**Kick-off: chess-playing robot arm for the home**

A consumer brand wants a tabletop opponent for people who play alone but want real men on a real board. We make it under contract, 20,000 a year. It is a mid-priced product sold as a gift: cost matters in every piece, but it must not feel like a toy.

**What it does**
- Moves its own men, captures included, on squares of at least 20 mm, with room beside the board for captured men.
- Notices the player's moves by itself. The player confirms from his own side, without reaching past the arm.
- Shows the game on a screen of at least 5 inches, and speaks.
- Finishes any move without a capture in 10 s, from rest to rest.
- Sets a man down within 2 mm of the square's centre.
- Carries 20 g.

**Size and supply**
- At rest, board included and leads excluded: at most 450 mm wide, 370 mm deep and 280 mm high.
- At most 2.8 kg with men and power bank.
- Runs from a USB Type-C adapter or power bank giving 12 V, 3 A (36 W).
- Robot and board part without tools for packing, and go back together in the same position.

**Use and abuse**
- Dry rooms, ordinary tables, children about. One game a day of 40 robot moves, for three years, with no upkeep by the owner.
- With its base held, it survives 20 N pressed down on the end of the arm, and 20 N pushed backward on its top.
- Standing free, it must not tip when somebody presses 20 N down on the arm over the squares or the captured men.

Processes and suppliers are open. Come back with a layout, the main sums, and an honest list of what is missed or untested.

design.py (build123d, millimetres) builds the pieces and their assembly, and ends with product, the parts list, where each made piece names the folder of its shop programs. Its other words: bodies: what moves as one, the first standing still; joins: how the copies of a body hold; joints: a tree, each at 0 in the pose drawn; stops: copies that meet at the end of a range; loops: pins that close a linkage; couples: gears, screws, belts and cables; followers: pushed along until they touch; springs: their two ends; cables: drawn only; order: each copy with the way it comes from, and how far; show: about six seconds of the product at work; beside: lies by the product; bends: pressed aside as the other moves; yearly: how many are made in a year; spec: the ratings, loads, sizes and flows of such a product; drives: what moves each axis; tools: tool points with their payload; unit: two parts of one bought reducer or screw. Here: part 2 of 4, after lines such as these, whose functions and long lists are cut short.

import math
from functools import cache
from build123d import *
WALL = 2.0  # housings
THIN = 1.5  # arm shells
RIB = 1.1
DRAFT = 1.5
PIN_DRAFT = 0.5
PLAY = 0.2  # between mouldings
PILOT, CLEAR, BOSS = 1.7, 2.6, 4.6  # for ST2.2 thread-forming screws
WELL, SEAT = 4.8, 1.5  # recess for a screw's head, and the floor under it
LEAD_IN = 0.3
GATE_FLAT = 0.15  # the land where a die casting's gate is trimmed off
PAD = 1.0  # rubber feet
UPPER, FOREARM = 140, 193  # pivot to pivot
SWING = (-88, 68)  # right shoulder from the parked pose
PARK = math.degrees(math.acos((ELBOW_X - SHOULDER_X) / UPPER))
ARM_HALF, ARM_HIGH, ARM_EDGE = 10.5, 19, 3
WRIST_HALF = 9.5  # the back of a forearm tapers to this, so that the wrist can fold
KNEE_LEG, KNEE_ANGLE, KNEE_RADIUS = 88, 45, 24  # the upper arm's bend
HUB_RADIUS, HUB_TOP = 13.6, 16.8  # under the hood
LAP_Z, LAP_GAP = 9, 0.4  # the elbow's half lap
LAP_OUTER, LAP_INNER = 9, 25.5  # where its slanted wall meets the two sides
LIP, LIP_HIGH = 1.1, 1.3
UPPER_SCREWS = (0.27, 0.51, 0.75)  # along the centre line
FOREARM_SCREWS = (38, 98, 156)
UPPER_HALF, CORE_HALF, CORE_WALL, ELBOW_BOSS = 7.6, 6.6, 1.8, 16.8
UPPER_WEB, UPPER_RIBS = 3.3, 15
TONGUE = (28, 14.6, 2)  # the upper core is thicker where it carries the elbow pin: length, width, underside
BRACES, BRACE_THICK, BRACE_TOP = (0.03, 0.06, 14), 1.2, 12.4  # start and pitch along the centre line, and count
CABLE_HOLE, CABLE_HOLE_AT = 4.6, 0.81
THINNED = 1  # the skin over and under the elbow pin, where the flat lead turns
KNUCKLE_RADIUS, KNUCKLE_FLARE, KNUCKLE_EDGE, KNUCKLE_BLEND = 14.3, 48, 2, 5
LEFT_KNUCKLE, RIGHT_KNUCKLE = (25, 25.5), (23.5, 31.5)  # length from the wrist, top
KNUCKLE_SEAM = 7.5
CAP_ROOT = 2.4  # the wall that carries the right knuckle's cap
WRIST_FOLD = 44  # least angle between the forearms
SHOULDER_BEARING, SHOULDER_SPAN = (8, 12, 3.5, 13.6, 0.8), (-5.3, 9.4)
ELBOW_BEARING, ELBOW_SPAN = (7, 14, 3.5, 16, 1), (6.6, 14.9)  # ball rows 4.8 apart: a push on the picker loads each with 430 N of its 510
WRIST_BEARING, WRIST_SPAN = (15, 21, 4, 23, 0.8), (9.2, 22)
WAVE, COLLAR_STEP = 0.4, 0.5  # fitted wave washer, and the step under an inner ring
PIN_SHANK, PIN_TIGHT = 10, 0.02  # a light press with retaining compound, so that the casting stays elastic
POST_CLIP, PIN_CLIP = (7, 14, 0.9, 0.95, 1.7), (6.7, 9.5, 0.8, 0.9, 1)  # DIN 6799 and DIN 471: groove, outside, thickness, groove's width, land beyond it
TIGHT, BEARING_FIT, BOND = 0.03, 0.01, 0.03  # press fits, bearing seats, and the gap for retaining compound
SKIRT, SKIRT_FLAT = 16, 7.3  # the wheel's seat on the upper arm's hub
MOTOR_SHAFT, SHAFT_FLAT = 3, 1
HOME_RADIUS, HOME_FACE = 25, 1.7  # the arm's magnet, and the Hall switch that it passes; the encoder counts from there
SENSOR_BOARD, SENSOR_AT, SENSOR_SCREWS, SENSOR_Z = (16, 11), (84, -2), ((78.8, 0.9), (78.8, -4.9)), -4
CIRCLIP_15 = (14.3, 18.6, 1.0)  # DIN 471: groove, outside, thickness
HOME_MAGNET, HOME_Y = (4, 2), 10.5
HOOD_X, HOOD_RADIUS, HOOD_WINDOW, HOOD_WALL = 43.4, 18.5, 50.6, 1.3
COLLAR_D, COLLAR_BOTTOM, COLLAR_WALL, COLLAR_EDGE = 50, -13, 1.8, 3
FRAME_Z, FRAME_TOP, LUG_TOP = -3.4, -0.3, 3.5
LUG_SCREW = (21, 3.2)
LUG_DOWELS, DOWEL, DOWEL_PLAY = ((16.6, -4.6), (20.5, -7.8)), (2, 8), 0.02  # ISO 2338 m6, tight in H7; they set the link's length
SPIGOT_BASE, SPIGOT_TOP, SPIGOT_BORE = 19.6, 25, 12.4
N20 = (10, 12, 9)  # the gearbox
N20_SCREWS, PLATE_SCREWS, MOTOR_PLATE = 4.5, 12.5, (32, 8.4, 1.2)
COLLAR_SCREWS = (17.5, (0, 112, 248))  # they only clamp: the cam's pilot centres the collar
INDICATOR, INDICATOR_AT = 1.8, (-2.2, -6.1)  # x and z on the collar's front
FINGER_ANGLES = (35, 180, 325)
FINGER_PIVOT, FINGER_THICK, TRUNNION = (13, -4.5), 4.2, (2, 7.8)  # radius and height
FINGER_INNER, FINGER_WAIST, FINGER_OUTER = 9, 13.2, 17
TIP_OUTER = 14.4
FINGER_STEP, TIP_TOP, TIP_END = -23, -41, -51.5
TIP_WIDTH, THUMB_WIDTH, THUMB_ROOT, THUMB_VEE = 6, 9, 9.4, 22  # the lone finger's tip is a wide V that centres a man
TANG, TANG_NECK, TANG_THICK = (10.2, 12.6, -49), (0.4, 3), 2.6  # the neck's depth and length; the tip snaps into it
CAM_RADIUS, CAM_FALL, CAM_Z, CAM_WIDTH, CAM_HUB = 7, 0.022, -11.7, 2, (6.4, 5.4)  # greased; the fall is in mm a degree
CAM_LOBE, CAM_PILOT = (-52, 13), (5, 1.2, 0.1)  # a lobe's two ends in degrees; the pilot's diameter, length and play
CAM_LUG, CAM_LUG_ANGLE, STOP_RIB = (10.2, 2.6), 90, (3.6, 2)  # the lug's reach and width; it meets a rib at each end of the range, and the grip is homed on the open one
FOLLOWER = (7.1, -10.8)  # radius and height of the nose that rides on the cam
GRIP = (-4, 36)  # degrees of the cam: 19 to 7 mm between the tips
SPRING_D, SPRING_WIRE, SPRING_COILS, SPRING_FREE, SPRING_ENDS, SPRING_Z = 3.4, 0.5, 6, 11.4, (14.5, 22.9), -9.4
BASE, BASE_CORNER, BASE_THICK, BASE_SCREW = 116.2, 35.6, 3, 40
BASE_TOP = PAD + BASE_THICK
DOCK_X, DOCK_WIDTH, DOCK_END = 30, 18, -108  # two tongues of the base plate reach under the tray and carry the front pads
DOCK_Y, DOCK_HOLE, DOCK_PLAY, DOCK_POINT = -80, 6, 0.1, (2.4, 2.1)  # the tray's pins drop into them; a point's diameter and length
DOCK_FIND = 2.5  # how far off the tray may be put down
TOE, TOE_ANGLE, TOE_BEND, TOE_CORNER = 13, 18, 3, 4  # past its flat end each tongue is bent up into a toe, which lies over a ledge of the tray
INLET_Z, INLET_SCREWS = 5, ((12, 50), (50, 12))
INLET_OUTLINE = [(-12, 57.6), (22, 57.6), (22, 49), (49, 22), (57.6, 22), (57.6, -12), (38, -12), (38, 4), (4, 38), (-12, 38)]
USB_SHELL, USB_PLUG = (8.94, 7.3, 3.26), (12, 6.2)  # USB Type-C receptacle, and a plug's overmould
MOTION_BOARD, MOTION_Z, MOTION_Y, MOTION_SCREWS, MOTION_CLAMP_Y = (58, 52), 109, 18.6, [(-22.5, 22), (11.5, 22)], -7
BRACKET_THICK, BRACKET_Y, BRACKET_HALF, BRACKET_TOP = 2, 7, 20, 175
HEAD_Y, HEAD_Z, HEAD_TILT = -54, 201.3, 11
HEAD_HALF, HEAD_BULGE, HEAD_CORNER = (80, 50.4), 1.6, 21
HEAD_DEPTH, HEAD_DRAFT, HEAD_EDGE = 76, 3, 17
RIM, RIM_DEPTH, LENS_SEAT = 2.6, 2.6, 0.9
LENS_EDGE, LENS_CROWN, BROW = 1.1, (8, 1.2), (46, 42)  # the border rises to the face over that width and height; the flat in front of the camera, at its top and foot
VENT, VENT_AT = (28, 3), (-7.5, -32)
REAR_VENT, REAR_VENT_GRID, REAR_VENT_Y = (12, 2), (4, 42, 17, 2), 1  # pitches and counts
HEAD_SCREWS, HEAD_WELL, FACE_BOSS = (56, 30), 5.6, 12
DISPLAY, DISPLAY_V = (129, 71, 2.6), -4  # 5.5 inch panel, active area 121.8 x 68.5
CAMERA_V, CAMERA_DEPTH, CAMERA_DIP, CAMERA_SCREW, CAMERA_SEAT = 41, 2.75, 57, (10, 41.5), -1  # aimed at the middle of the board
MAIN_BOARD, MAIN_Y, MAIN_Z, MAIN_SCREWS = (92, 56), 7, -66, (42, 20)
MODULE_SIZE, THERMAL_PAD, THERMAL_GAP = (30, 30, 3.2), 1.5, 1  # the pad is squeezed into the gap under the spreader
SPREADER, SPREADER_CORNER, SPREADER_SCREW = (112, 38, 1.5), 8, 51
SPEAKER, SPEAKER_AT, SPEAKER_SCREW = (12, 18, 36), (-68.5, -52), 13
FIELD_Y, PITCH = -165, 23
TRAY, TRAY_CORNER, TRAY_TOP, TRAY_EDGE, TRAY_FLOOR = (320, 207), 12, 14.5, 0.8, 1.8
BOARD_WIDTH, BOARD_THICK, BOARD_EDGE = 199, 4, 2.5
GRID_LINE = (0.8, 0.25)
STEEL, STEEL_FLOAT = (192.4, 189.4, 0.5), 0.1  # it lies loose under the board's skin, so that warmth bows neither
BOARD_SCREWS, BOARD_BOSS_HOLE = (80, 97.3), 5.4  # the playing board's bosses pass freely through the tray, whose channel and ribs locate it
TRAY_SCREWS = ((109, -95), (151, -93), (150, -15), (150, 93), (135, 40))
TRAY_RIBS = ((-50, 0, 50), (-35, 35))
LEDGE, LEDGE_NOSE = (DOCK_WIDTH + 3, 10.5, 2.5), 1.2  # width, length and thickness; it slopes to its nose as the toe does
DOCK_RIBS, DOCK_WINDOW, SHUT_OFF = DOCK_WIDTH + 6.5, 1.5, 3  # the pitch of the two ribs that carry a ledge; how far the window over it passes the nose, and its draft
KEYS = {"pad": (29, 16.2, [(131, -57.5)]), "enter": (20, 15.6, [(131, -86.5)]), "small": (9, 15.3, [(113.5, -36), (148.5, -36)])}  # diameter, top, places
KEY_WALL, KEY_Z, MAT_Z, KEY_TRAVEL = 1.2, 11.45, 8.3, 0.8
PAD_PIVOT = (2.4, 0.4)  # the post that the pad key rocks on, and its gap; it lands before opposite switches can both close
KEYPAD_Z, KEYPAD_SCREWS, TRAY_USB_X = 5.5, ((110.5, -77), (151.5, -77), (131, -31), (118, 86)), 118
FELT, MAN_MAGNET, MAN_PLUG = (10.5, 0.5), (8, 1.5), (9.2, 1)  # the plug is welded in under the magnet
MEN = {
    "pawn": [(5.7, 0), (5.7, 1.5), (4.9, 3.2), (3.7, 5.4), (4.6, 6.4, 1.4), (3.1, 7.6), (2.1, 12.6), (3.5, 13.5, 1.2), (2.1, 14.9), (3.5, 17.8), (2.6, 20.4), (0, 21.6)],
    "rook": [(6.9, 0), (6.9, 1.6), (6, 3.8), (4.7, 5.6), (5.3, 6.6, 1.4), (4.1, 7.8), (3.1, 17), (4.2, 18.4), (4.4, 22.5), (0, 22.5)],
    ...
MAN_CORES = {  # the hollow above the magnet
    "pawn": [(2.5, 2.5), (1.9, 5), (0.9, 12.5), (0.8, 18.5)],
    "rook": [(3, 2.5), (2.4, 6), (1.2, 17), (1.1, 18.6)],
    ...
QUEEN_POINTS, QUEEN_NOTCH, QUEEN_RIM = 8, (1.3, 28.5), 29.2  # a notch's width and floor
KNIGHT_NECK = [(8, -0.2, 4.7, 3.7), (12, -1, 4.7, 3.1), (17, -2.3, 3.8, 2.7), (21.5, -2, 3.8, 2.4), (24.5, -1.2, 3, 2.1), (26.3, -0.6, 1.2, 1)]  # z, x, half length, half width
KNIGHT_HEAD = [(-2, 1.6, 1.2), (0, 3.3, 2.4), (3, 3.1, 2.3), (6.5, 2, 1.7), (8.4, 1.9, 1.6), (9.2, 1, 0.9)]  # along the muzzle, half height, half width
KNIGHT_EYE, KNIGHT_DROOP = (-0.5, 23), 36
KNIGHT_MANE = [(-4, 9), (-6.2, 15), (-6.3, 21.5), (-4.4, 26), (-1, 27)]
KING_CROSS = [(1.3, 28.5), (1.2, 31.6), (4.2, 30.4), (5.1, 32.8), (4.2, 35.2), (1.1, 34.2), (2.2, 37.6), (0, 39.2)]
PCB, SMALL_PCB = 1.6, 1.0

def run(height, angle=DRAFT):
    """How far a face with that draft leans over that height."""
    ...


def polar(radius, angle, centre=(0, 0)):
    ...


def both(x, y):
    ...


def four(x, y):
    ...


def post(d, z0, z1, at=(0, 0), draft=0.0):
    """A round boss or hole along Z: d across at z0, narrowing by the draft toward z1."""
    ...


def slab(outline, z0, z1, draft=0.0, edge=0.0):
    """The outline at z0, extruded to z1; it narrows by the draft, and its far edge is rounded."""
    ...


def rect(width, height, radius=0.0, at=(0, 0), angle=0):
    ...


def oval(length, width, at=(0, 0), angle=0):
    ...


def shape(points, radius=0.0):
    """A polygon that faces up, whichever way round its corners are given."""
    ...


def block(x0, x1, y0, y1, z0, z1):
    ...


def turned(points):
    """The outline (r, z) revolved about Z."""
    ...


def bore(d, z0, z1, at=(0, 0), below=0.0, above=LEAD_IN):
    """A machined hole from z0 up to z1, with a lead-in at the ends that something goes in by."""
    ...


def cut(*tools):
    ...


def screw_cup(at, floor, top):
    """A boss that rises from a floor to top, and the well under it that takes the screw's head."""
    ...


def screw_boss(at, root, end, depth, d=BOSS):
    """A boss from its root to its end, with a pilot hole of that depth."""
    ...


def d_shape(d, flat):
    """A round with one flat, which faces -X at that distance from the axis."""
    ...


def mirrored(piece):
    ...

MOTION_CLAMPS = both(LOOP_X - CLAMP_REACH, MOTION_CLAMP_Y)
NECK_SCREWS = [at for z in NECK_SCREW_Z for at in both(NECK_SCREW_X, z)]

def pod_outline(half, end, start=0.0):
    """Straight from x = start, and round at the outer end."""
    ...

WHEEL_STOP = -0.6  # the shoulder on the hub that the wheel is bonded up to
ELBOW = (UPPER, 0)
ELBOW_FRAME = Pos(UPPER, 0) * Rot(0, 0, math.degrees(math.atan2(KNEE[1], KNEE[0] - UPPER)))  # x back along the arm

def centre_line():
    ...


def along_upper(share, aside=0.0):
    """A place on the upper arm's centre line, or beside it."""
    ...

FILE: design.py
def upper_outline(half, hub=0.0):
    with BuildSketch() as sketch:
        add(Face(centre_line().offset_2d(half)))
        if hub:
            Circle(hub)
    return sketch.face()


def lap(z0, z1, grow=0.0, draft=DRAFT):
    """What an elbow's half lap takes from a link that runs along +X from the pivot and folds toward +Y; it narrows toward z1."""
    lean = (LAP_INNER - LAP_OUTER) / (2 * ARM_HALF)
    middle = (LAP_INNER + LAP_OUTER) / 2 + (grow + run(z1 - z0, draft)) * math.hypot(1, lean)
    return slab(shape([(-14, -14), (middle - 14 * lean, -14), (middle + 14 * lean, 14), (-14, 14)]), z0, z1, draft)


@cache
def upper_skin(inset=0.0):
    with BuildPart() as skin:
        add(slab(upper_outline(ARM_HALF - inset, HUB_RADIUS - inset), THIN, ARM_HIGH - inset, DRAFT, ARM_EDGE - inset))
        cut(lap(ARM_HIGH + 1, LAP_Z - LAP_GAP / 2 - inset, inset).moved(ELBOW_FRAME))
        hood = HOOD_RADIUS + LAP_GAP + inset  # the step that passes under the hood, as that stands at the end of the swing
        cut(slab(pod_outline(hood, hood, -hood), HUB_TOP - inset, ARM_HIGH + 1, -DRAFT).rotate(Axis.Z, PARK - SWING[1]))
    return skin.part


UPPER_BOSSES = [along_upper(share) for share in UPPER_SCREWS]


def make_right_upper_shell():
    with BuildPart() as shell:
        add(upper_skin())
        cut(upper_skin(THIN), post(ELBOW_BOSS + 1, LAP_Z - 3, LAP_Z, ELBOW))
        for at in UPPER_BOSSES:
            screw_boss(at, ARM_HIGH - 1, UPPER_WEB + CORE_WALL, ARM_HIGH - THIN - UPPER_WEB - CORE_WALL)
    return shell.part


def cover_plate(outline):
    """A link's bottom cover with the lip that enters its shell; outline gives the link's plan for an inset."""
    add(slab(outline(0), THIN, 0, DRAFT, THIN - 0.3))
    add(slab(outline(THIN + PLAY), THIN, THIN + LIP_HIGH))
    cut(slab(outline(THIN + PLAY + LIP), THIN, THIN + LIP_HIGH))


def lead_groove():
    """The flat lead's way under the tongue, from the hole in the web to the elbow pin."""
    length = (1 - CABLE_HOLE_AT) * centre_line().length
    return slab(oval(length + CABLE_HOLE, CABLE_HOLE, (length / 2, 0)), THIN + 0.2, THINNED, 3).moved(ELBOW_FRAME)


def make_right_upper_cover():
    """Its slot at the hub is open, so that it comes off with the wheel in place."""
    with BuildPart() as cover:
        cover_plate(lambda inset: upper_outline(ARM_HALF - inset, HUB_RADIUS - inset))
        cut(slab(oval(2 * HUB_RADIUS + SKIRT + 2.4, SKIRT + 2.4, polar(-HUB_RADIUS, KNEE_ANGLE), KNEE_ANGLE), -1, THIN + LIP_HIGH + 1), lead_groove())
        for at in UPPER_BOSSES:
            screw_cup(at, 0, UPPER_WEB)
    return cover.part


def seat_faces(bearing, span):
    """The two faces of a hub that the flanges of its bearings lie on."""
    return span[0] + bearing[4], span[1] - bearing[4]


SHOULDER_HUB = seat_faces(SHOULDER_BEARING, SHOULDER_SPAN)
PIN_SEAT = ELBOW_SPAN[0] - COLLAR_STEP
ARM_MAGNET = polar(HOME_RADIUS, KNEE_ANGLE)


def cored(d, parting, z0, z1, at=(0, 0)):
    """The two tapered pins that core a bore of d, meeting at the parting."""
    least = d - 0.6 - 2 * run(max(parting - z0, z1 - parting), 2.5)
    return [post(least, parting, z, at, -2.5) for z in (z0 - 0.5, z1 + 0.5) if abs(z - parting) > 0.6]


def braces():
    """Ribs that zigzag from wall to wall, so that the bent channel doesn't twist."""
    first, pitch, count = BRACES
    corners = [Vector(along_upper(first + k * pitch, (-1) ** k * (1.3 - UPPER_HALF))) for k in range(count + 1)]
    plans = [rect((b - a).length, BRACE_THICK, 0, (a + b) / 2, math.degrees(math.atan2(b.Y - a.Y, b.X - a.X))) for a, b in zip(corners, corners[1:])]
    return [slab(plan, BRACE_TOP, UPPER_WEB + CORE_WALL - 0.2, -3) for plan in plans]


def upper_core_casting():
    top, (length, width, under) = UPPER_RIBS, TONGUE
    with BuildPart() as core:
        add(slab(upper_outline(UPPER_HALF), UPPER_WEB, top, DRAFT))
        with BuildPart(mode=Mode.SUBTRACT):  # the channel ends at the lap, which stays solid
            add(slab(upper_outline(UPPER_HALF - CORE_WALL), top, UPPER_WEB + CORE_WALL, 3, 0.8))
            cut(lap(UPPER_WEB, top + 1, THIN + 0.5 + CORE_WALL, 3).moved(ELBOW_FRAME))
        add(braces())
        cut(lap(top + 1, PIN_SEAT, THIN + 0.5).moved(ELBOW_FRAME), post(POST_CLIP[1] + 1.2, SHOULDER_HUB[1], top + 1, draft=-3))
        cut(slab(rect(20, 20, 0, polar(-5.2, KNEE_ANGLE), KNEE_ANGLE), SHOULDER_HUB[1], top + 1, -3))  # the clip's way in
        add([post(SKIRT + 1.6, UPPER_WEB, z, draft=DRAFT) for z in SHOULDER_HUB])
        add([post(ELBOW_BOSS, UPPER_WEB, PIN_SEAT, ELBOW, DRAFT), slab(oval(length + width / 2, width, (length / 2 - width / 4, 0)), UPPER_WEB, under, 3).moved(ELBOW_FRAME)])
        add(post(HOME_MAGNET[0] + 2.6, UPPER_WEB, HOME_FACE, ARM_MAGNET, 3))
        cut(post(HOME_MAGNET[0] + 0.1, HOME_FACE + HOME_MAGNET[1], HOME_FACE, ARM_MAGNET, -3))
        cut(*cored(SHOULDER_BEARING[1], UPPER_WEB, *SHOULDER_HUB), *cored(PIN_SHANK, UPPER_WEB, under, PIN_SEAT, ELBOW))
        cut(post(CABLE_HOLE, UPPER_WEB + CORE_WALL + 0.5, UPPER_WEB, along_upper(CABLE_HOLE_AT), 3))
        cut(*[post(CLEAR, UPPER_WEB, UPPER_WEB + CORE_WALL + 0.5, at, -3) for at in UPPER_BOSSES])
        split(bisect_by=Plane.XZ.offset(GATE_FLAT - core.part.bounding_box().max.Y))
    return core.part


def make_right_upper_core():
    low = SHOULDER_HUB[0]
    with BuildPart() as core:
        add(upper_core_casting())
        cut(bore(SHOULDER_BEARING[1] - BEARING_FIT, *SHOULDER_HUB, below=LEAD_IN), bore(PIN_SHANK, TONGUE[2], PIN_SEAT, ELBOW))
        with BuildPart(mode=Mode.PRIVATE) as seat:
            add(slab(d_shape(SKIRT, SKIRT_FLAT), low, WHEEL_STOP))
            chamfer(seat.faces().sort_by(Axis.Z)[0].edges(), LEAD_IN)
        cut(post(SKIRT + 4, low, WHEEL_STOP).cut(seat.part))
    return core.part


def make_left_upper_shell():
    return mirrored(make_right_upper_shell())


def make_left_upper_cover():
    return mirrored(make_right_upper_cover())


def make_left_upper_core():
    return mirrored(make_right_upper_core())


# ======================================================================== Forearms
# Both are laid out like the left one, with x from the elbow to the wrist and the torso toward +Y; the right one is then mirrored.

WRIST = (FOREARM, 0)
FOREARM_BOSSES = [(x, 0) for x in FOREARM_SCREWS]


def forearm_outline(inset=0.0, length=None):
    """Round at the elbow, flared in front into the knuckle; with a length, only the knuckle, whose round corners blend into the forearm's edges."""
    half, narrow, radius = ARM_HALF - inset, WRIST_HALF - inset, KNUCKLE_RADIUS - inset
    flare = math.degrees(math.asin((KNUCKLE_RADIUS - ARM_HALF) / KNUCKLE_FLARE))
    touch = polar(radius, -90 - flare, WRIST)
    start = touch[0] + (touch[1] + half) / run(1, flare)
    back = (FOREARM - math.sqrt(radius**2 - narrow**2), narrow)
    heel = polar(half, math.degrees(math.atan2(back[1], back[0]) + math.acos(half / math.hypot(*back))))
    with BuildSketch() as sketch:
        with BuildLine():
            Polyline((0, -half), (start, -half), touch)
            ThreePointArc(touch, (FOREARM + radius, 0), back)
            Line(back, heel)
            ThreePointArc(heel, (-half, 0), (0, -half))
        make_face()
        if length:
            split(bisect_by=Plane.YZ.offset(FOREARM - length + inset))
            fillet(sketch.vertices().group_by(Axis.X)[0], KNUCKLE_BLEND - inset)
    return sketch.face()


def forearm_lap(grow=0.0):
    return lap(-1, LAP_Z + LAP_GAP / 2, grow)


@cache
def forearm_skin(knuckle, inset=0.0):
    with BuildPart() as skin:
        add(slab(forearm_outline(inset), THIN, ARM_HIGH - inset, DRAFT, ARM_EDGE - inset))
        add(slab(forearm_outline(inset, knuckle[0]), THIN, knuckle[1] - inset, DRAFT, KNUCKLE_EDGE - inset))
    return skin.part


def wrist_swing(z0, z1, draft=PIN_DRAFT + 0.2):
    """The room that the left forearm's hub and root sweep, seen from the right forearm."""
    clear = (WRIST_HALF + 0.5) / math.sin(math.radians(WRIST_FOLD))
    points = [(KNUCKLE_SEAM, -26), (KNUCKLE_SEAM, -6), (clear, 0), (clear + 26 / run(1, WRIST_FOLD), 26), (-26, 26), (-26, -26)]
    with BuildPart() as room:
        add(slab(shape([(FOREARM - w, v) for w, v in points]), z0, z1, draft))
        add(post(2 * (KNUCKLE_RADIUS + LAP_GAP), z0, z1, WRIST, 1))
    return room.part


def lug_notch():
    return slab(rect(60, 40, 0, (FOREARM - COLLAR_D / 2 - 0.6 + 30, 0)), -1, LUG_TOP + PLAY, DRAFT)


def forearm_shell(knuckle, back_wall=THIN):
    with BuildPart() as shell:
        add(forearm_skin(knuckle))
        cut(forearm_skin((knuckle[0] + THIN - back_wall, knuckle[1]), THIN), forearm_lap())
        for at in FOREARM_BOSSES:  # each boss passes through the core, and its cross rib bears on it
            add(slab(rect(9, RIB, 0, at), ARM_HIGH - 1, FOREARM_WEB, PIN_DRAFT))
            screw_boss(at, ARM_HIGH - 1, UPPER_WEB, ARM_HIGH - THIN - UPPER_WEB)
    return shell.part


def make_left_forearm_shell():
    with BuildPart() as shell:
        add(forearm_shell(LEFT_KNUCKLE))
        cut(post(WRIST_BEARING[0] + 1.5, LEFT_KNUCKLE[1] - 3, LEFT_KNUCKLE[1] + 1, WRIST))
    return shell.part


CAP_Z = LEFT_KNUCKLE[1] + LAP_GAP


def make_right_forearm_shell():
    with BuildPart() as shell:
        add(forearm_shell(RIGHT_KNUCKLE, CAP_ROOT))
        cut(wrist_swing(0, CAP_Z), lug_notch(), slab(oval(2 * ARM_HALF, PIN_CLIP[1], (ARM_HALF - PIN_CLIP[1] / 2, 0)), ARM_HIGH - THIN - 0.2, ARM_HIGH - THINNED, 3))
        mirror(about=Plane.XZ, mode=Mode.REPLACE)
    return shell.part


def forearm_cover():
    with BuildPart() as cover:
        cover_plate(forearm_outline)
        with BuildPart() as wall:  # closes the step of the lap
            add(slab(forearm_outline(THIN + PLAY), THIN, LAP_Z - 0.2, DRAFT))
            add(lap(THIN, LAP_Z, THIN), mode=Mode.INTERSECT)
        cut(lap(ARM_HIGH, -1, -0.2))
        for at in FOREARM_BOSSES:
            screw_cup(at, 0, UPPER_WEB)
    return cover.part


def make_left_forearm_cover():
    with BuildPart() as cover:
        add(forearm_cover())
        cut(post(SPIGOT_BASE + 0.8, -1, THIN + 1, WRIST))
    return cover.part


def make_right_forearm_cover():
    with BuildPart() as cover:
        add(forearm_cover())
        split(bisect_by=Plane.YZ.offset(FOREARM - COLLAR_D / 2 - 0.6), keep=Keep.BOTTOM)
        mirror(about=Plane.XZ, mode=Mode.REPLACE)
    return cover.part


ELBOW_HUB = seat_faces(ELBOW_BEARING, ELBOW_SPAN)
WRIST_HUB = seat_faces(WRIST_BEARING, WRIST_SPAN)
FOREARM_WEB = ELBOW_HUB[1]  # the top face of a core
LUG_HOLES = [(FOREARM - LUG_SCREW[0], y) for y in (-LUG_SCREW[1], LUG_SCREW[1])]
DOWEL_HOLES = [(FOREARM - x, -y) for x, y in LUG_DOWELS]
DOWEL_PAD = [(14.5, -2.8), (14.5, -7.8), (18.6, -10.1), (22.8, -10.1), (22.8, -2.8)]  # from the wrist


def forearm_channel(end, pocket_end):
    """The core from its elbow hub to x = end: solid over the lap, then a channel that is open below."""
    with BuildPart() as core:
        add(slab(pod_outline(CORE_HALF, CORE_HALF, -end).rotate(Axis.Z, 180), FOREARM_WEB, THIN, DRAFT))
        with BuildPart(mode=Mode.SUBTRACT):
            add(slab(rect(pocket_end, 2 * (CORE_HALF - CORE_WALL), 1.5, (pocket_end / 2, 0)), THIN, FOREARM_WEB - CORE_WALL, 3, 0.8))
            cut(lap(FOREARM_WEB, THIN - 0.5, THIN + 0.8 + CORE_WALL, 3))
        cut(forearm_lap(THIN + 0.8))
        add(post(ELBOW_BOSS, ELBOW_HUB[1], ELBOW_HUB[0], draft=DRAFT))
        cut(*cored(ELBOW_BEARING[1], ELBOW_HUB[1], *ELBOW_HUB))
        cut(*[post(BOSS + 0.5, FOREARM_WEB, FOREARM_WEB - CORE_WALL - 0.5, at, -3) for at in FOREARM_BOSSES])
    return core.part


def left_core_casting():
    hub = WRIST_BEARING[1] + 3.6
    with BuildPart() as core:
        add(forearm_channel(FOREARM - 11.9, FOREARM - 15))
        add([post(hub, FOREARM_WEB, z, WRIST, DRAFT) for z in WRIST_HUB])
        add([slab(rect(11, 2.2, 0, (FOREARM - 15.6, y)), FOREARM_WEB, WRIST_HUB[1] - 1, 2) for y in (-4.8, 4.8)])
        cut(*cored(WRIST_BEARING[1], FOREARM_WEB, *WRIST_HUB, WRIST))
        split(bisect_by=Plane.YZ.offset(FOREARM + hub / 2 - GATE_FLAT), keep=Keep.BOTTOM)
    return core.part


def make_left_forearm_core():
    with BuildPart() as core:
        add(left_core_casting())
        cut(bore(ELBOW_BEARING[1] - BEARING_FIT, *ELBOW_HUB, below=LEAD_IN), bore(WRIST_BEARING[1] - BEARING_FIT, *WRIST_HUB, WRIST, LEAD_IN))
    return core.part


def right_core_casting():
    with BuildPart() as core:
        add(forearm_channel(FOREARM - LUG_SCREW[0] + 2.4, FOREARM - LUG_SCREW[0] - 2.6))
        add(slab(shape([(FOREARM - x, y) for x, y in DOWEL_PAD], 1), FOREARM_WEB, LUG_TOP, DRAFT))
        cut(slab(rect(20, 20, 0, (FOREARM - COLLAR_D / 2 - 1 + 10, 0)), 0, LUG_TOP, 3), wrist_swing(THIN, FOREARM_WEB + 1, DRAFT))
        mirror(about=Plane.XZ, mode=Mode.REPLACE)
    return core.part


def make_right_forearm_core():
    with BuildPart() as core:
        add(right_core_casting())
        cut(bore(ELBOW_BEARING[1] - BEARING_FIT, *ELBOW_HUB, below=LEAD_IN), *[bore(DOWEL[0], LUG_TOP, FOREARM_WEB, at, LEAD_IN, 0) for at in DOWEL_HOLES])
        cut(*[post(2, LUG_TOP, FOREARM_WEB, at) for at in LUG_HOLES])  # M2
    return core.part


# ======================================================================== Picker
# About the wrist's axis, with x toward the right elbow.

COLLAR_HOLES = [polar(COLLAR_SCREWS[0], angle) for angle in COLLAR_SCREWS[1]]
PLATE_HOLES = [(0, y) for y in (-PLATE_SCREWS, PLATE_SCREWS)]
N20_HOLES = [(0, y) for y in (-N20_SCREWS, N20_SCREWS)]
FRAME_LUG_HOLES = [(LUG_SCREW[0], y) for y in (-LUG_SCREW[1], LUG_SCREW[1])]
LUG_SEAT = FRAME_Z + 3.4
GEARBOX_TOP = FRAME_Z + N20[2] + 0.4
SPIGOT_STEP = WRIST_BEARING[0] + 1.8
WRIST_GROOVE = WRIST_SPAN[1] + WAVE


def picker_frame_casting():
    with BuildPart() as frame:
        add(post(COLLAR_D, FRAME_Z, FRAME_TOP, draft=DRAFT))
        with BuildPart() as lug:
            add(post(COLLAR_D, FRAME_Z, LUG_TOP, draft=DRAFT))
            add(slab(shape([(KNUCKLE_SEAM + 0.6, -13.4), (27, -11), (27, 7), (21.9, 7), (14.6, 0), (KNUCKLE_SEAM + 0.6, -6)]), FRAME_TOP, LUG_TOP, 3), mode=Mode.INTERSECT)
            cut(post(2 * (KNUCKLE_RADIUS + LAP_GAP), FRAME_TOP, LUG_TOP, draft=-3))
        add([post(SPIGOT_BASE, FRAME_TOP, WRIST_SPAN[0] - COLLAR_STEP, draft=DRAFT), post(SPIGOT_STEP + 0.6, FRAME_TOP + 8, SPIGOT_TOP, draft=2)])
        cut(slab(rect(N20[0] + 0.9, N20[1] + 0.9, 0.8), FRAME_Z, GEARBOX_TOP, 2), post(10, GEARBOX_TOP, SPIGOT_TOP + 1, draft=-2.5))
        cut(*[slab(rect(6.4, FINGER_THICK + 0.6, 0.8, polar(FINGER_PIVOT[0], angle), angle), FRAME_Z, FRAME_Z + 1.3, 3) for angle in FINGER_ANGLES])
        cut(*[post(4.8, FRAME_Z, LUG_SEAT, at, 3) for at in FRAME_LUG_HOLES], post(3.4, FRAME_Z, GEARBOX_TOP, (-N20[0] / 2, 0), 2))
        split(bisect_by=Plane.XZ.offset(GATE_FLAT - COLLAR_D / 2))
    return frame.part


def spigot_outline():
    """What the lathe leaves of the spigot's outside, as (r, z)."""
    r, clip = WRIST_BEARING[0] / 2, CIRCLIP_15
    return [(SPIGOT_STEP / 2, WRIST_SPAN[0] - COLLAR_STEP), (SPIGOT_STEP / 2, WRIST_SPAN[0]), (r, WRIST_SPAN[0]), (r, WRIST_GROOVE), (clip[0] / 2, WRIST_GROOVE),
            (clip[0] / 2, WRIST_GROOVE + clip[2] + 0.1), (r, WRIST_GROOVE + clip[2] + 0.1), (r, SPIGOT_TOP - LEAD_IN), (r - LEAD_IN, SPIGOT_TOP)]


def make_picker_frame():
    with BuildPart() as frame:
        add(picker_frame_casting())
        cut(turned(spigot_outline() + [(11, SPIGOT_TOP), (11, WRIST_SPAN[0] - COLLAR_STEP)]), post(SPIGOT_BORE, GEARBOX_TOP - 1, SPIGOT_TOP))
        cut(*[post(2, FRAME_Z, LUG_TOP, at) for at in COLLAR_HOLES + PLATE_HOLES])  # M2
        cut(*[post(2.4, FRAME_Z, LUG_TOP, at) for at in FRAME_LUG_HOLES], *[post(DOWEL[0] + DOWEL_PLAY, FRAME_Z, LUG_TOP, at) for at in LUG_DOWELS])
    return frame.part


def collar_skin(inset=0.0):
    return slab(Face(Wire.make_circle(COLLAR_D / 2 - inset)), FRAME_Z, COLLAR_BOTTOM + inset, DRAFT, min(COLLAR_EDGE - inset, 3 - inset * 1.5))


INDICATOR_FRAME = Pos(INDICATOR_AT[0], 0.45 - COLLAR_D / 2, INDICATOR_AT[1]) * Rot(0, 0, -90) * Rot(0, 90, 0)  # z outward from the lens


def indicator_hole():
    return post(INDICATOR + 0.1, -COLLAR_WALL - 0.3, 30).moved(INDICATOR_FRAME)


def make_picker_collar():
    floor, cheek, notch = COLLAR_BOTTOM + COLLAR_WALL, FINGER_THICK / 2 + 1, (TRUNNION[0] + PLAY) / 2
    notch_x = FINGER_PIVOT[0] + PLAY / 2  # the spring seats the trunnions on the notch's inner wall, so all play lies outside them
    with BuildPart() as collar:
        add(collar_skin())
        cut(collar_skin(COLLAR_WALL), post(2 * CAM_LUG[0] + 1, floor, CAM_Z - 0.3, draft=DRAFT), post(CAM_PILOT[0], COLLAR_BOTTOM, floor))
        for end, side in zip(GRIP, (-1, 1)):  # the ribs that the cam's lug meets
            add(slab(rect(*STOP_RIB, 0, (CAM_LUG[0] - 0.4, side * (CAM_LUG[1] + STOP_RIB[1]) / 2)), CAM_Z - 0.5, CAM_Z + CAM_WIDTH).rotate(Axis.Z, CAM_LUG_ANGLE + end))
        for angle in FINGER_ANGLES:
            with BuildPart(mode=Mode.PRIVATE) as cradle:  # two cheeks that carry a finger's trunnions and guide its spring
                add([slab(rect(13.3, 1.6, 0, (17.15, y)), floor - 0.5, FRAME_Z, PIN_DRAFT) for y in (-cheek, cheek)])
                cut(Solid.make_cylinder(notch, 12, Plane((notch_x, -6, FINGER_PIVOT[1]), z_dir=(0, 1, 0))))
                cut(block(notch_x - notch, notch_x + notch, -6, 6, FINGER_PIVOT[1], 0))
                add(slab(rect(1.4, 2 * cheek, 0, (SPRING_ENDS[1] + 0.65, 0)), floor - 0.5, SPRING_Z + 2.5, PIN_DRAFT))
            add(cradle.part.rotate(Axis.Z, angle))
            cut(slab(rect(FINGER_OUTER - FINGER_INNER + 2.2, FINGER_THICK + 0.4, 0.5, polar(FINGER_PIVOT[0] - 0.6, angle), angle), COLLAR_BOTTOM - 1, floor))
        for at in COLLAR_HOLES:
            screw_cup(at, COLLAR_BOTTOM, FRAME_Z)
        cut(indicator_hole())
    return collar.part


def make_motor_plate():
    with BuildPart() as plate:
        extrude(oval(*MOTOR_PLATE[:2], angle=90), MOTOR_PLATE[2])
        cut(*[post(d, 0, MOTOR_PLATE[2], at) for d, places in ((4.1, [(0, 0)]), (1.8, N20_HOLES), (2.3, PLATE_HOLES)) for at in places])
    return plate.part


def cam_outline():
    """Three spiral lobes that push the fingers open against their springs."""
    def on_lobe(finger, angle):
        return polar(CAM_RADIUS + CAM_FALL * angle, finger + angle)

    (first, last), low = CAM_LOBE, CAM_RADIUS + CAM_FALL * CAM_LOBE[0]
    with BuildSketch() as sketch:
        with BuildLine():
            for finger, following in zip(FINGER_ANGLES, (*FINGER_ANGLES[1:], FINGER_ANGLES[0] + 360)):
                ThreePointArc(on_lobe(finger, first), on_lobe(finger, (first + last) / 2), on_lobe(finger, last))
                if following - finger < 90:
                    Line(on_lobe(finger, last), on_lobe(following, first))
                else:
                    Line(on_lobe(finger, last), polar(low, finger + last + 5))
                    ThreePointArc(polar(low, finger + last + 5), polar(low, (finger + last + following + first) / 2), on_lobe(following, first))
        make_face()
    return sketch.face()


def make_grip_cam():
    pilot, length, play = CAM_PILOT
    with BuildPart() as cam:
        extrude(cam_outline(), CAM_WIDTH, dir=(0, 0, 1))
        add(slab(rect(*CAM_LUG, 0.4, polar(CAM_LUG[0] / 2, CAM_LUG_ANGLE), CAM_LUG_ANGLE), 0, CAM_WIDTH))
        add([post(CAM_HUB[0], CAM_WIDTH, CAM_HUB[1]), post(pilot - play, 0, -length)])
        chamfer(cam.faces().sort_by(Axis.Z)[0].edges(), LEAD_IN)
        cut(slab(d_shape(MOTOR_SHAFT + 2 * BOND, SHAFT_FLAT + BOND), 0, CAM_HUB[1]), post(MOTOR_SHAFT + 2 * LEAD_IN, CAM_HUB[1], CAM_HUB[1] - 1, draft=45))
    return cam.part


def tang_outline():
    """The barbed end of a finger as (r, z), from the inner side round to the outer."""
    (inner, outer, end), (depth, length) = TANG, TANG_NECK
    side = [(depth, TIP_TOP), (depth, TIP_TOP - length), (0, TIP_TOP - length), (0, end + 0.8), (0.5, end)]
    return [(inner + step, z) for step, z in side] + [(outer - step, z) for step, z in side[::-1]]

def make_finger():
    """Lying on its side: x outward and y up from its trunnions."""
    back, (nose, level) = SPRING_ENDS[0], FOLLOWER
    outline = [(11, FINGER_PIVOT[1]), (11, level + 3), (nose, level + 0.4), (nose, level - 0.4), (10.4, level - 1.4), (10.4, COLLAR_BOTTOM - 0.6), (FINGER_INNER, COLLAR_BOTTOM - 1.4),
               (FINGER_INNER, TIP_TOP), (FINGER_WAIST, TIP_TOP),
               (FINGER_WAIST, FINGER_STEP - 2), (FINGER_OUTER - 0.6, FINGER_STEP), (FINGER_OUTER, COLLAR_BOTTOM - 0.5), (back, COLLAR_BOTTOM - 0.5), (back, SPRING_Z + 2.2), (15, FINGER_PIVOT[1])]
    with BuildPart() as finger:
        with BuildSketch():
            add(shape([(r - FINGER_PIVOT[0], z - FINGER_PIVOT[1]) for r, z in outline]))
            Circle(2)
        extrude(amount=FINGER_THICK / 2, both=True)
        extrude(shape([(r - FINGER_PIVOT[0], z - FINGER_PIVOT[1]) for r, z in tang_outline()]), TANG_THICK / 2, both=True)
        add(post(TRUNNION[0], -TRUNNION[1] / 2, TRUNNION[1] / 2))
        add(Solid.make_cylinder(SPRING_D / 2 - SPRING_WIRE - 0.1, 2.5, Plane((back - FINGER_PIVOT[0], SPRING_Z - FINGER_PIVOT[1], 0), z_dir=(1, 0, 0))))
        for side in (-1, 1):  # cored from both sides to an even wall
            cut(slab(oval(22, 2, ((FINGER_INNER + FINGER_WAIST) / 2 - FINGER_PIVOT[0], -22.5), 90), side * FINGER_THICK / 2, side * 0.9, 3))
    return finger.part


TIP_FLARE = 2.5  # from the finger's section to the tip's widest


def soft_tip(section, width):
    """It flares out of its finger and tapers to its end; section gives the outline for an inner setback, an outer radius and a width."""
    length = TIP_TOP - TIP_END
    rows = [(0, 0, FINGER_WAIST, FINGER_THICK), (TIP_FLARE, 0, TIP_OUTER, width), (length - 3.5, 0, TIP_OUTER, width), (length - 1, 0, FINGER_WAIST + 0.2, width - 0.6), (length, 0.5, FINGER_WAIST - 0.6, width - 1.4)]
    with BuildPart() as tip:
        loft([section(*sizes).translate((0, 0, -depth)) for depth, *sizes in rows], ruled=True)
        extrude(Plane.XZ * shape([(r, z - TIP_TOP) for r, z in tang_outline()]), TANG_THICK / 2 - TIGHT, both=True, mode=Mode.SUBTRACT)
    return tip.part


def make_finger_tip():
    def section(setback, outer, width):
        inner = FINGER_INNER + setback
        return rect(outer - inner, width, 1.2, ((inner + outer) / 2, 0))

    return soft_tip(section, TIP_WIDTH)


def make_thumb_tip():
    def section(setback, outer, width):
        root, half = THUMB_ROOT + setback, width / 2
        side = [(root - run(half, THUMB_VEE), half), (outer - half / 2, half), (outer, half / 2.5)]
        return shape([(root, 0), *side, *[(x, -y) for x, y in side[::-1]]], 0.4)

    return soft_tip(section, THUMB_WIDTH)


def make_finger_spring():
    with BuildPart() as spring:
        with BuildSketch():
            Circle(SPRING_D / 2)
            Circle(SPRING_D / 2 - SPRING_WIRE, mode=Mode.SUBTRACT)
        extrude(amount=SPRING_ENDS[1] - SPRING_ENDS[0])
    return spring.part


# ======================================================================== Head

FACE = Rot(HEAD_TILT, 0, 0)  # the face leans toward the board


def head_outline(inset=0.0, high=HEAD_HALF[1]):
    """Four slightly convex sides with round corners."""
    x, y = HEAD_HALF[0] - inset, high - inset
    a, b = x - HEAD_BULGE, y - HEAD_BULGE
    with BuildSketch() as sketch:
        with BuildLine():
            for turn in (1, -1):
                ThreePointArc((turn * a, -turn * b), (turn * x, 0), (turn * a, turn * b))
                ThreePointArc((turn * a, turn * b), (0, turn * y), (-turn * a, turn * b))
        make_face()
        fillet(sketch.vertices(), HEAD_CORNER - inset)
    return sketch.face()


def face_plane(depth):
    return Plane(FACE * Pos(0, 0, -depth))


@cache
def head_skin(inset=0.0):
    """The head's body, running on past its face."""
    return slab(head_outline(inset - run(14, HEAD_DRAFT)), 14, -HEAD_DEPTH + inset, HEAD_DRAFT, HEAD_EDGE - inset)


def head_vents():
    return [Solid.extrude(Plane((way * 73.5, *VENT_AT), x_dir=(0, 0, 1), z_dir=(1, 0, 0)) * oval(*VENT), (way * 60, 0, 0)) for way in (-1, 1)]


def head_neck():
    centre = HEAD_Y - (BRACKET_Y + BRACKET_THICK + 1 - 9)
    return Solid.extrude(Plane((0, -43, centre), x_dir=(1, 0, 0), z_dir=(0, 1, 0)) * rect(2 * BRACKET_HALF + 2, 18, 1), (0, -60, 0))


def face_boss_end(y):
    return run(1, HEAD_TILT) * y - FACE_BOSS


MAIN_HOLES = [(x, MAIN_Y + y) for x, y in four(*MAIN_SCREWS)]
SPREADER_Z = MAIN_Z + PCB + MODULE_SIZE[2] + THERMAL_GAP
BRACKET_BOSSES, BRACKET_SEAT = [(x, z - HEAD_Z) for x, z in NECK_SCREWS], HEAD_Y - BRACKET_Y - BRACKET_THICK
SPEAKER_BOSSES = [(SPEAKER_AT[0], VENT_AT[0] + y) for y in (-SPEAKER_SCREW, SPEAKER_SCREW)]


def head_wells():
    return [post(HEAD_WELL, face_boss_end(y) - SEAT, -HEAD_DEPTH - 1, (x, y), -1) for x, y in four(*HEAD_SCREWS)]


def make_head_shell():
    posts = [(at, MAIN_Z) for at in MAIN_HOLES] + [(at, SPREADER_Z) for at in both(SPREADER_SCREW, MAIN_Y)]
    posts += [(at, BRACKET_SEAT) for at in BRACKET_BOSSES] + [(at, SPEAKER_AT[1]) for at in SPEAKER_BOSSES]
    with BuildPart() as shell:
        add(head_skin())
        cut(head_skin(WALL))
        split(bisect_by=face_plane(RIM_DEPTH), keep=Keep.BOTTOM)
        with BuildPart() as bosses:
            add([post(HEAD_WELL + 2 * THIN, face_boss_end(y), -HEAD_DEPTH, (x, y), -1) for x, y in four(*HEAD_SCREWS)])
            add([post(BOSS, end, -HEAD_DEPTH, at, -PIN_DRAFT) for at, end in posts])
            add(head_skin(WALL / 2), mode=Mode.INTERSECT)
        with BuildPart(mode=Mode.SUBTRACT):
            add([post(PILOT, end, end - 14, at, PIN_DRAFT) for at, end in posts])
            add(head_skin(WALL), mode=Mode.INTERSECT)
        cut(*head_wells(), *[post(CLEAR, 0, -30, at) for at in four(*HEAD_SCREWS)])
        cut(*head_vents(), head_neck())
        with BuildSketch(Plane((0, REAR_VENT_Y, -HEAD_DEPTH))):  # air comes in at the lower row and leaves by the upper
            with GridLocations(*REAR_VENT_GRID):
                SlotOverall(*REAR_VENT, rotation=90)
        extrude(amount=WALL, mode=Mode.SUBTRACT)
    return shell.part


def behind_face(outline, top, bottom):
    """An outline on the face between two depths, with its sides along the head's axis."""
    lean = math.cos(math.radians(HEAD_TILT))
    return Solid.extrude(outline.moved(FACE).translate((0, 0, -top / lean)), (0, 0, (top - bottom) / lean))


def lens_outline(play=0.0):
    return head_outline(RIM - play, HEAD_HALF[1] / math.cos(math.radians(HEAD_TILT))).translate((0, 0.4, 0))


DISPLAY_FLOOR = LENS_SEAT + 0.2 + DISPLAY[2]


def make_face_frame():
    wide, high, _ = DISPLAY
    with BuildPart() as frame:
        add(head_skin().split(face_plane(0), Keep.BOTTOM).split(face_plane(RIM_DEPTH), Keep.TOP))
        with BuildPart() as lip:
            add(head_skin(WALL + PLAY).split(face_plane(RIM_DEPTH), Keep.BOTTOM).split(face_plane(RIM_DEPTH + 2), Keep.TOP))
            cut(slab(head_outline(WALL + PLAY + 2), -20, 20))
        add(behind_face(rect(wide + 4.4, high + 4.6, 2, (0, DISPLAY_V + 0.5)), RIM_DEPTH - 0.1, DISPLAY_FLOOR + 1.7))
        for x, y in four(*HEAD_SCREWS):
            add(post(BOSS, face_boss_end(y), face_boss_end(y) + FACE_BOSS - DISPLAY_FLOOR - 0.8, (x, y), -1))
            cut(post(PILOT, face_boss_end(y), face_boss_end(y) + 6.4, (x, y), PIN_DRAFT))
        for at in both(*CAMERA_SCREW):
            screw_boss(at, CAMERA_SEAT + 7.3, CAMERA_SEAT, 6.6)
        cut(behind_face(lens_outline(0.3), -1, LENS_SEAT), behind_face(rect(wide + 0.6, high + 1.2, 0.5, (0, DISPLAY_V + 0.5)), 0, DISPLAY_FLOOR))
        cut(behind_face(rect(96, 52, 4, (0, DISPLAY_V + 0.5)), 0, 10), behind_face(rect(13, 16, 2, (0, CAMERA_V - 1.8)), 0, 10))
    return frame.part


def make_face_lens():
    (width, rise), top = LENS_CROWN, lens_outline().bounding_box().max.Y
    with BuildPart() as lens:
        extrude(lens_outline(), LENS_EDGE, dir=(0, 0, 1))
        loft([lens_outline(-width * share).translate((0, 0, LENS_EDGE + rise * share * (1.8 - 0.8 * share))) for share in (0, 0.5, 1)])
        brow = [(BROW[0] / 2, top - 1), (BROW[1] / 2, top - width - 2)]
        add(slab(shape(brow + [(-x, y) for x, y in brow[::-1]], 1), LENS_EDGE + rise, LENS_EDGE / 2, -10))
    return lens.part


def make_heat_spreader():
    with BuildPart() as plate:
        extrude(rect(*SPREADER[:2], SPREADER_CORNER), SPREADER[2])
        cut(*[post(CLEAR, 0, SPREADER[2], at) for at in both(SPREADER_SCREW, 0)])
    return plate.part


# ======================================================================== Tray, playing board and keys

CHANNEL_Z = TRAY_TOP - BOARD_THICK
TRAY_SEAT = PAD + 2 + SEAT
TRAY_BOSSES = [at for x, y in TRAY_SCREWS for at in both(x, y)]
DOCK_PINS, DOCK_SHOULDER = both(DOCK_X, DOCK_Y - FIELD_Y), BASE_TOP + PLAY
LEDGE_SLOPE = math.tan(math.radians(TOE_ANGLE))
LEDGE_Y = DOCK_END - FIELD_Y - run(BASE_THICK + TOE_BEND, TOE_ANGLE / 2) - (LEDGE_NOSE + PLAY) / LEDGE_SLOPE  # its nose
LEDGE_BOX = (DOCK_RIBS + RIB + 0.2, LEDGE[1] + WALL)
STEEL_Z = TRAY_TOP - WALL - STEEL_FLOAT - STEEL[2]
TRAY_USB_Z = KEYPAD_Z + SMALL_PCB + USB_SHELL[2] / 2


def channel(grow, length):
    """The playing board's section, grown all round, run along Y."""
    half = BOARD_WIDTH / 2 + grow
    with BuildPart() as bar:
        with BuildSketch(Plane.XZ) as section:
            add(shape([(-half + run(BOARD_THICK, 3), CHANNEL_Z - max(grow - 0.3, 0)), (half - run(BOARD_THICK, 3), CHANNEL_Z - max(grow - 0.3, 0)), (half + run(2, 3), TRAY_TOP + 2), (-half - run(2, 3), TRAY_TOP + 2)]))
            fillet(section.vertices().group_by(Axis.Y)[0], BOARD_EDGE + grow)
        extrude(amount=length / 2, both=True)
    return bar.part


def tray_skin(inset=0.0):
    with BuildPart() as skin:
        add(slab(rect(TRAY[0] - 2 * inset, TRAY[1] - 2 * inset, TRAY_CORNER - inset), PAD, TRAY_TOP - inset, 1, TRAY_EDGE))
        cut(channel(0.3 + inset, TRAY[1] + 10))
    return skin.part


def tray_port():
    return Solid.extrude(Plane((TRAY_USB_X, TRAY[1] / 2 - WALL - 1, TRAY_USB_Z), x_dir=(1, 0, 0), z_dir=(0, 1, 0)) * rect(USB_PLUG[0] + 0.8, USB_PLUG[1] + 0.6, 2), (0, 60, 0))


def dock_notches():
    length = TRAY[1] / 2 - (DOCK_END - FIELD_Y) + DOCK_FIND
    return [slab(rect(DOCK_WIDTH + 2 * DOCK_FIND, 2 * length, 3, (x, TRAY[1] / 2)), 0, DOCK_SHOULDER, DRAFT) for x, _ in DOCK_PINS]


def dock_pin_cores(grow=0.0):
    return [post(4 + 2 * grow, CHANNEL_Z + grow, DOCK_SHOULDER + 0.8 - grow, at, 2) for at in DOCK_PINS]


def toe_rooms():
    """The room over each ledge: open to the rear for the toe, and upward as a window under the playing board."""
    width, length, thick = LEDGE
    foot, crest, end = LEDGE_Y + LEDGE_NOSE / LEDGE_SLOPE, LEDGE_Y - (thick - LEDGE_NOSE) / LEDGE_SLOPE, LEDGE_Y - LEDGE_BOX[1]
    with BuildPart() as rooms:
        add([slab(rect(width, length + DOCK_WINDOW, 1, at), PAD, CHANNEL_Z + 1, -SHUT_OFF) for at in both(DOCK_X, LEDGE_Y + (DOCK_WINDOW - length) / 2)])
        with BuildSketch(Plane.YZ):
            add(shape([(foot, PAD), (crest, PAD + thick), (end, PAD + thick), (end, PAD)]))
        extrude(amount=DOCK_X + width, both=True, mode=Mode.SUBTRACT)
    return rooms.solids()


def make_tray():
    floor, roof = PAD + TRAY_FLOOR, TRAY_TOP - WALL
    with BuildPart() as tray:
        add(tray_skin())
        cut(tray_skin(WALL))
        add([slab(rect(RIB + 0.2, TRAY[1] - WALL - 1, 0, (x, 0)), CHANNEL_Z - 1, floor, PIN_DRAFT) for x in TRAY_RIBS[0]])
        add([slab(rect(BOARD_WIDTH - 8, RIB + 0.2, 0, (0, y)), CHANNEL_Z - 1, floor, PIN_DRAFT) for y in TRAY_RIBS[1]])
        add([slab(rect(150, RIB + 0.2, 0, (0, y)), CHANNEL_Z, STEEL_Z, 1) for y in (-60, 0, 60)])  # carry the steel sheet, and the playing board's middle on it
        add([slab(rect(150, RIB + 0.2, 0, (0, y)), CHANNEL_Z, roof - 0.4, 1) for y in (WALL + 1.2 - TRAY[1] / 2, TRAY[1] / 2 - WALL - 1.2)])  # locate the board
        for at in TRAY_BOSSES:
            screw_boss(at, roof + 0.5, TRAY_SEAT, roof - TRAY_SEAT)
        for at in KEYPAD_SCREWS:
            screw_boss(at, roof + 0.5, KEYPAD_Z + SMALL_PCB, roof - KEYPAD_Z - SMALL_PCB + 0.3)
        # A push on the picker presses the toes down on the ledges and the tongues up under the rear wall; the ribs take it to the front pads
        add([slab(rect(RIB + 0.2, TRAY[1] - WALL - 1, 0, (x + side * DOCK_RIBS / 2, 0)), CHANNEL_Z - 1, floor, PIN_DRAFT) for x, _ in DOCK_PINS for side in (-1, 1)])
        add([slab(rect(*LEDGE_BOX, 0, at), CHANNEL_Z - 1, PAD, PIN_DRAFT) for at in both(DOCK_X, LEDGE_Y - LEDGE_BOX[1] / 2)])
        cut(*dock_notches(), *toe_rooms())
        pin, (point, length) = (DOCK_HOLE - DOCK_PLAY) / 2, DOCK_POINT
        for x, y in DOCK_PINS:
            add(post(DOCK_HOLE + 2, DOCK_SHOULDER, CHANNEL_Z - 1, (x, y), -1))
            add(turned([(0, PAD + PLAY), (point / 2, PAD + PLAY), (pin, PAD + PLAY + length), (pin, DOCK_SHOULDER), (0, DOCK_SHOULDER)]).translate((x, y, 0)))
        cut(*dock_pin_cores(), *[post(BOARD_BOSS_HOLE, CHANNEL_Z - WALL - 1, CHANNEL_Z, at) for at in four(*BOARD_SCREWS)])
        cut(*[post(d + 0.6, roof - 0.1, TRAY_TOP + 1, at) for d, _, places in KEYS.values() for at in places])
        cut(tray_port())
    return tray.part


def make_tray_bottom():
    inset = WALL + PLAY + 0.1
    with BuildPart() as bottom:
        add(slab(rect(TRAY[0] - 2 * inset, TRAY[1] - 2 * inset, TRAY_CORNER - inset), PAD + TRAY_FLOOR, PAD, 1))
        cut(*dock_notches())
        cut(*[slab(rect(LEDGE_BOX[0] + 4 * PLAY, 2 * LEDGE_BOX[1] + 4 * PLAY, 2 * PLAY, at), PAD + TRAY_FLOOR, 0, -DRAFT) for at in both(DOCK_X, LEDGE_Y)])  # clear the ledges
        for at in TRAY_BOSSES + four(*BOARD_SCREWS):
            screw_cup(at, PAD, TRAY_SEAT)
    return bottom.part


def make_playing_board():
    with BuildPart() as board:
        add(channel(0, TRAY[1] + 10))
        add(slab(rect(BOARD_WIDTH + 10, TRAY[1] - 0.4), TRAY_TOP, CHANNEL_Z - 1, 1), mode=Mode.INTERSECT)
        cut(slab(rect(BOARD_WIDTH - 2 * WALL - 2, TRAY[1] - 2 * WALL - 0.4, 1), CHANNEL_Z - 1, TRAY_TOP - WALL, 1))
        for at in four(*BOARD_SCREWS):  # they pass through the tray, and the screws of its bottom hold the board down
            screw_boss(at, TRAY_TOP - WALL + 0.5, TRAY_SEAT, TRAY_TOP - WALL - TRAY_SEAT)
        with BuildSketch(Plane.XY.offset(TRAY_TOP)):  # the lines that the 64 squares are read by
            Rectangle(8 * PITCH + GRID_LINE[0], 8 * PITCH + GRID_LINE[0])
            with GridLocations(PITCH, PITCH, 8, 8):
                Rectangle(PITCH - GRID_LINE[0], PITCH - GRID_LINE[0], mode=Mode.SUBTRACT)
        extrude(amount=-GRID_LINE[1], mode=Mode.SUBTRACT)
    return board.part


def make_steel_sheet():
    with BuildPart() as sheet:
        extrude(rect(*STEEL[:2], 3), STEEL[2])
    return sheet.part


def key_cap(kind):
    """A hollow cap with a flange under the tray's top; z = 0 is the flange's underside."""
    d, top, _ = KEYS[kind]
    with BuildPart() as cap:
        add([post(d + 2, 0, 1), slab(Face(Wire.make_circle(d / 2)), 1, top - KEY_Z, 1, 0.8)])
        cut(post(d - 2 * KEY_WALL, 0, top - KEY_Z - THIN, draft=PIN_DRAFT))
    return cap.part


def make_pad_key():
    d, top, _ = KEYS["pad"]
    with BuildPart() as cap:
        add(key_cap("pad"))
        cut(post(d / 2, top - KEY_Z, top - KEY_Z - 0.4, draft=70))
        add(post(PAD_PIVOT[0], KEYPAD_Z + SMALL_PCB + PAD_PIVOT[1] - KEY_Z, top - KEY_Z - THIN, draft=-PIN_DRAFT))
    return cap.part


def make_enter_key():
    return key_cap("enter")


def make_small_key():
    return key_cap("small")


MAT_OUTLINE = [(118, -98.4), (144, -98.4), (144, -82), (147, -72), (155.4, -68), (155.4, -29), (141, -29), (136, -37), (126, -37), (121, -29), (106.6, -29), (106.6, -68), (115, -72), (118, -82)]


SWITCHES = {"pad": [polar(10.5, 90 * k, KEYS["pad"][2][0]) for k in range(4)], "enter": KEYS["enter"][2], "small": KEYS["small"][2]}


def make_key_mat():
    """A web that stands on the keypad board by its rim, holds each cap by a ring, and has a plunger over each switch."""
    with BuildPart() as mat:
        add(slab(shape(MAT_OUTLINE, 2), KEYPAD_Z + SMALL_PCB, MAT_Z + 1))
        with BuildSketch(Plane.XY.offset(KEYPAD_Z + SMALL_PCB)):
            add(shape(MAT_OUTLINE, 2))
            offset(amount=-THIN)
        extrude(amount=MAT_Z - KEYPAD_Z - SMALL_PCB, mode=Mode.SUBTRACT)
        for d, top, places in KEYS.values():
            for at in places:
                add(post(d - 2 * KEY_WALL + TIGHT, MAT_Z + 1, top - THIN, at, PIN_DRAFT / 2))
                if d > 10:
                    cut(post(d - 2 * KEY_WALL - 3, MAT_Z + 1, top, at))
        for kind, places in SWITCHES.items():
            add([post(3.6, MAT_Z, KEYS[kind][1] - THIN, at) for at in places])
        cut(post(PAD_PIVOT[0] + 1, MAT_Z, MAT_Z + 1, KEYS["pad"][2][0]))
    return mat.part


# ======================================================================== Men


def man_core(kind):
    """The seat of the plug, the recess for the magnet, and the hollow above them."""
    (plug, depth), r, rows = MAN_PLUG, MAN_MAGNET[0] / 2 + 0.05, MAN_CORES[kind]
    return turned([(0, -1), (plug / 2, -1), (plug / 2, depth), (r, depth), (r, depth + MAN_MAGNET[1]), *rows, (0, rows[-1][1] + 0.4)])


def make_man_plug():
    """Its energy director is drawn as it is once welded."""
    with BuildPart() as plug:
        Cylinder(MAN_PLUG[0] / 2, MAN_PLUG[1], align=(Align.CENTER, Align.CENTER, Align.MIN))
    return plug.part


def turned_man(kind):
    """Beads and the bellies of base and head are arcs; the rest is straight."""
    rows = MEN[kind]
    bellies = {1} | {"pawn": {8, 10}, "bishop": {10, 12}, "queen": {16}}.get(kind, set())
    with BuildPart() as man:
        with BuildSketch(Plane.XZ):
            with BuildLine():
                last, k = (0, 0), 0
                while k < len(rows):
                    r, z, *bead = rows[k]
                    if bead:
                        low, high = (r - bead[0] / 2.5, z - bead[0] / 2), (r - bead[0] / 2.5, z + bead[0] / 2)
                        Line(last, low)
                        ThreePointArc(low, (r, z), high)
                        last = high
                    elif k - 1 in bellies and k + 1 < len(rows):
                        ThreePointArc(last, (r, z), rows[k + 1])
                        last, k = rows[k + 1], k + 1
                    else:
                        Line(last, (r, z))
                        last = (r, z)
                    k += 1
                Line(last, (0, 0))
            make_face()
        revolve(axis=Axis.Z)
    return man.part


def plain_man(kind):
    with BuildPart() as man:
        add(turned_man(kind))
        cut(man_core(kind))
    return man.part


def make_pawn():
    return plain_man("pawn")


def make_bishop():
    return plain_man("bishop")


def queen_notches():
    """The gaps between the points of her crown."""
    width, floor = QUEEN_NOTCH
    return [slab(rect(4, width, 0, (5, 0)), floor, floor + 2.4, -8).rotate(Axis.Z, 360 * (k + 0.5) / QUEEN_POINTS) for k in range(QUEEN_POINTS)]


def make_queen():
    with BuildPart() as queen:
        add(plain_man("queen"))
        cut(*queen_notches())
    return queen.part


def rook_crown():
    """The hollow of the crown and its four gaps."""
    top = MEN["rook"][-1][1]
    with BuildPart() as crown:
        add(post(5.6, top + 1, top - 2, draft=3))
        add([slab(rect(12, 1.8, 0, angle=angle), top + 1, top - 1.4, 3) for angle in (0, 90)])
    return crown.part


def make_rook():
    with BuildPart() as rook:
        add(plain_man("rook"))
        cut(rook_crown())
    return rook.part


def make_king():
    with BuildPart() as king:
        add(turned_man("king"))
        with BuildSketch(Plane.XZ):
            add(shape(KING_CROSS + [(-x, z) for x, z in KING_CROSS[-2::-1]], 0.5))
        extrude(amount=1.2, both=True)
        cut(man_core("king"))
    return king.part


def make_knight():
    muzzle = Pos(KNIGHT_EYE[0], 0, KNIGHT_EYE[1]) * Rot(0, KNIGHT_DROOP, 0)
    with BuildPart() as knight:
        add(turned_man("knight"))
        add(Solid.make_loft([Wire.make_ellipse(long, wide, Plane((x, 0, z))) for z, x, long, wide in KNIGHT_NECK]))
        add(Solid.make_loft([Wire.make_ellipse(high, wide, Plane((x, 0, 0), x_dir=(0, 0, 1), z_dir=(1, 0, 0))) for x, high, wide in KNIGHT_HEAD]).moved(muzzle))
        with BuildSketch(Plane.XZ):
            with BuildLine():
                Spline(*KNIGHT_MANE)
                Polyline(KNIGHT_MANE[-1], (0.6, 28.4), (1.6, 25), (-2, 20), KNIGHT_MANE[0])  # the ears
            make_face()
        extrude(amount=0.8, both=True)
        cut(man_core("knight"))
    return knight.part


# ======================================================================== Circuit boards, bare


def circuit_board(outline, thickness, holes):
    with BuildPart() as board:
        extrude(outline, thickness, dir=(0, 0, 1))
        cut(*[post(d, 0, thickness, at) for at, d in holes])
    return board.part


def from_sensor(at):
    """A place on the right shelf as the sensor board sees it: the board lies face down."""
    return (SENSOR_AT[0] - at[0], at[1] - SENSOR_AT[1])


BOARD_HOLE = 2.4
SENSOR_HOLES = [(from_sensor(at), 2.2) for at in SENSOR_SCREWS]


def make_inlet_board():
    return circuit_board(shape(INLET_OUTLINE, 1), SMALL_PCB, [(at, BOARD_HOLE) for at in INLET_SCREWS])


def make_motion_board():
    return circuit_board(rect(*MOTION_BOARD, 2), PCB, [(at, BOARD_HOLE) for at in MOTION_SCREWS + MOTION_CLAMPS])


def make_main_board():
    return circuit_board(rect(*MAIN_BOARD, 2), PCB, [(at, BOARD_HOLE) for at in four(*MAIN_SCREWS)])


def make_sensor_board():
    return circuit_board(rect(*SENSOR_BOARD, 1), SMALL_PCB, SENSOR_HOLES)
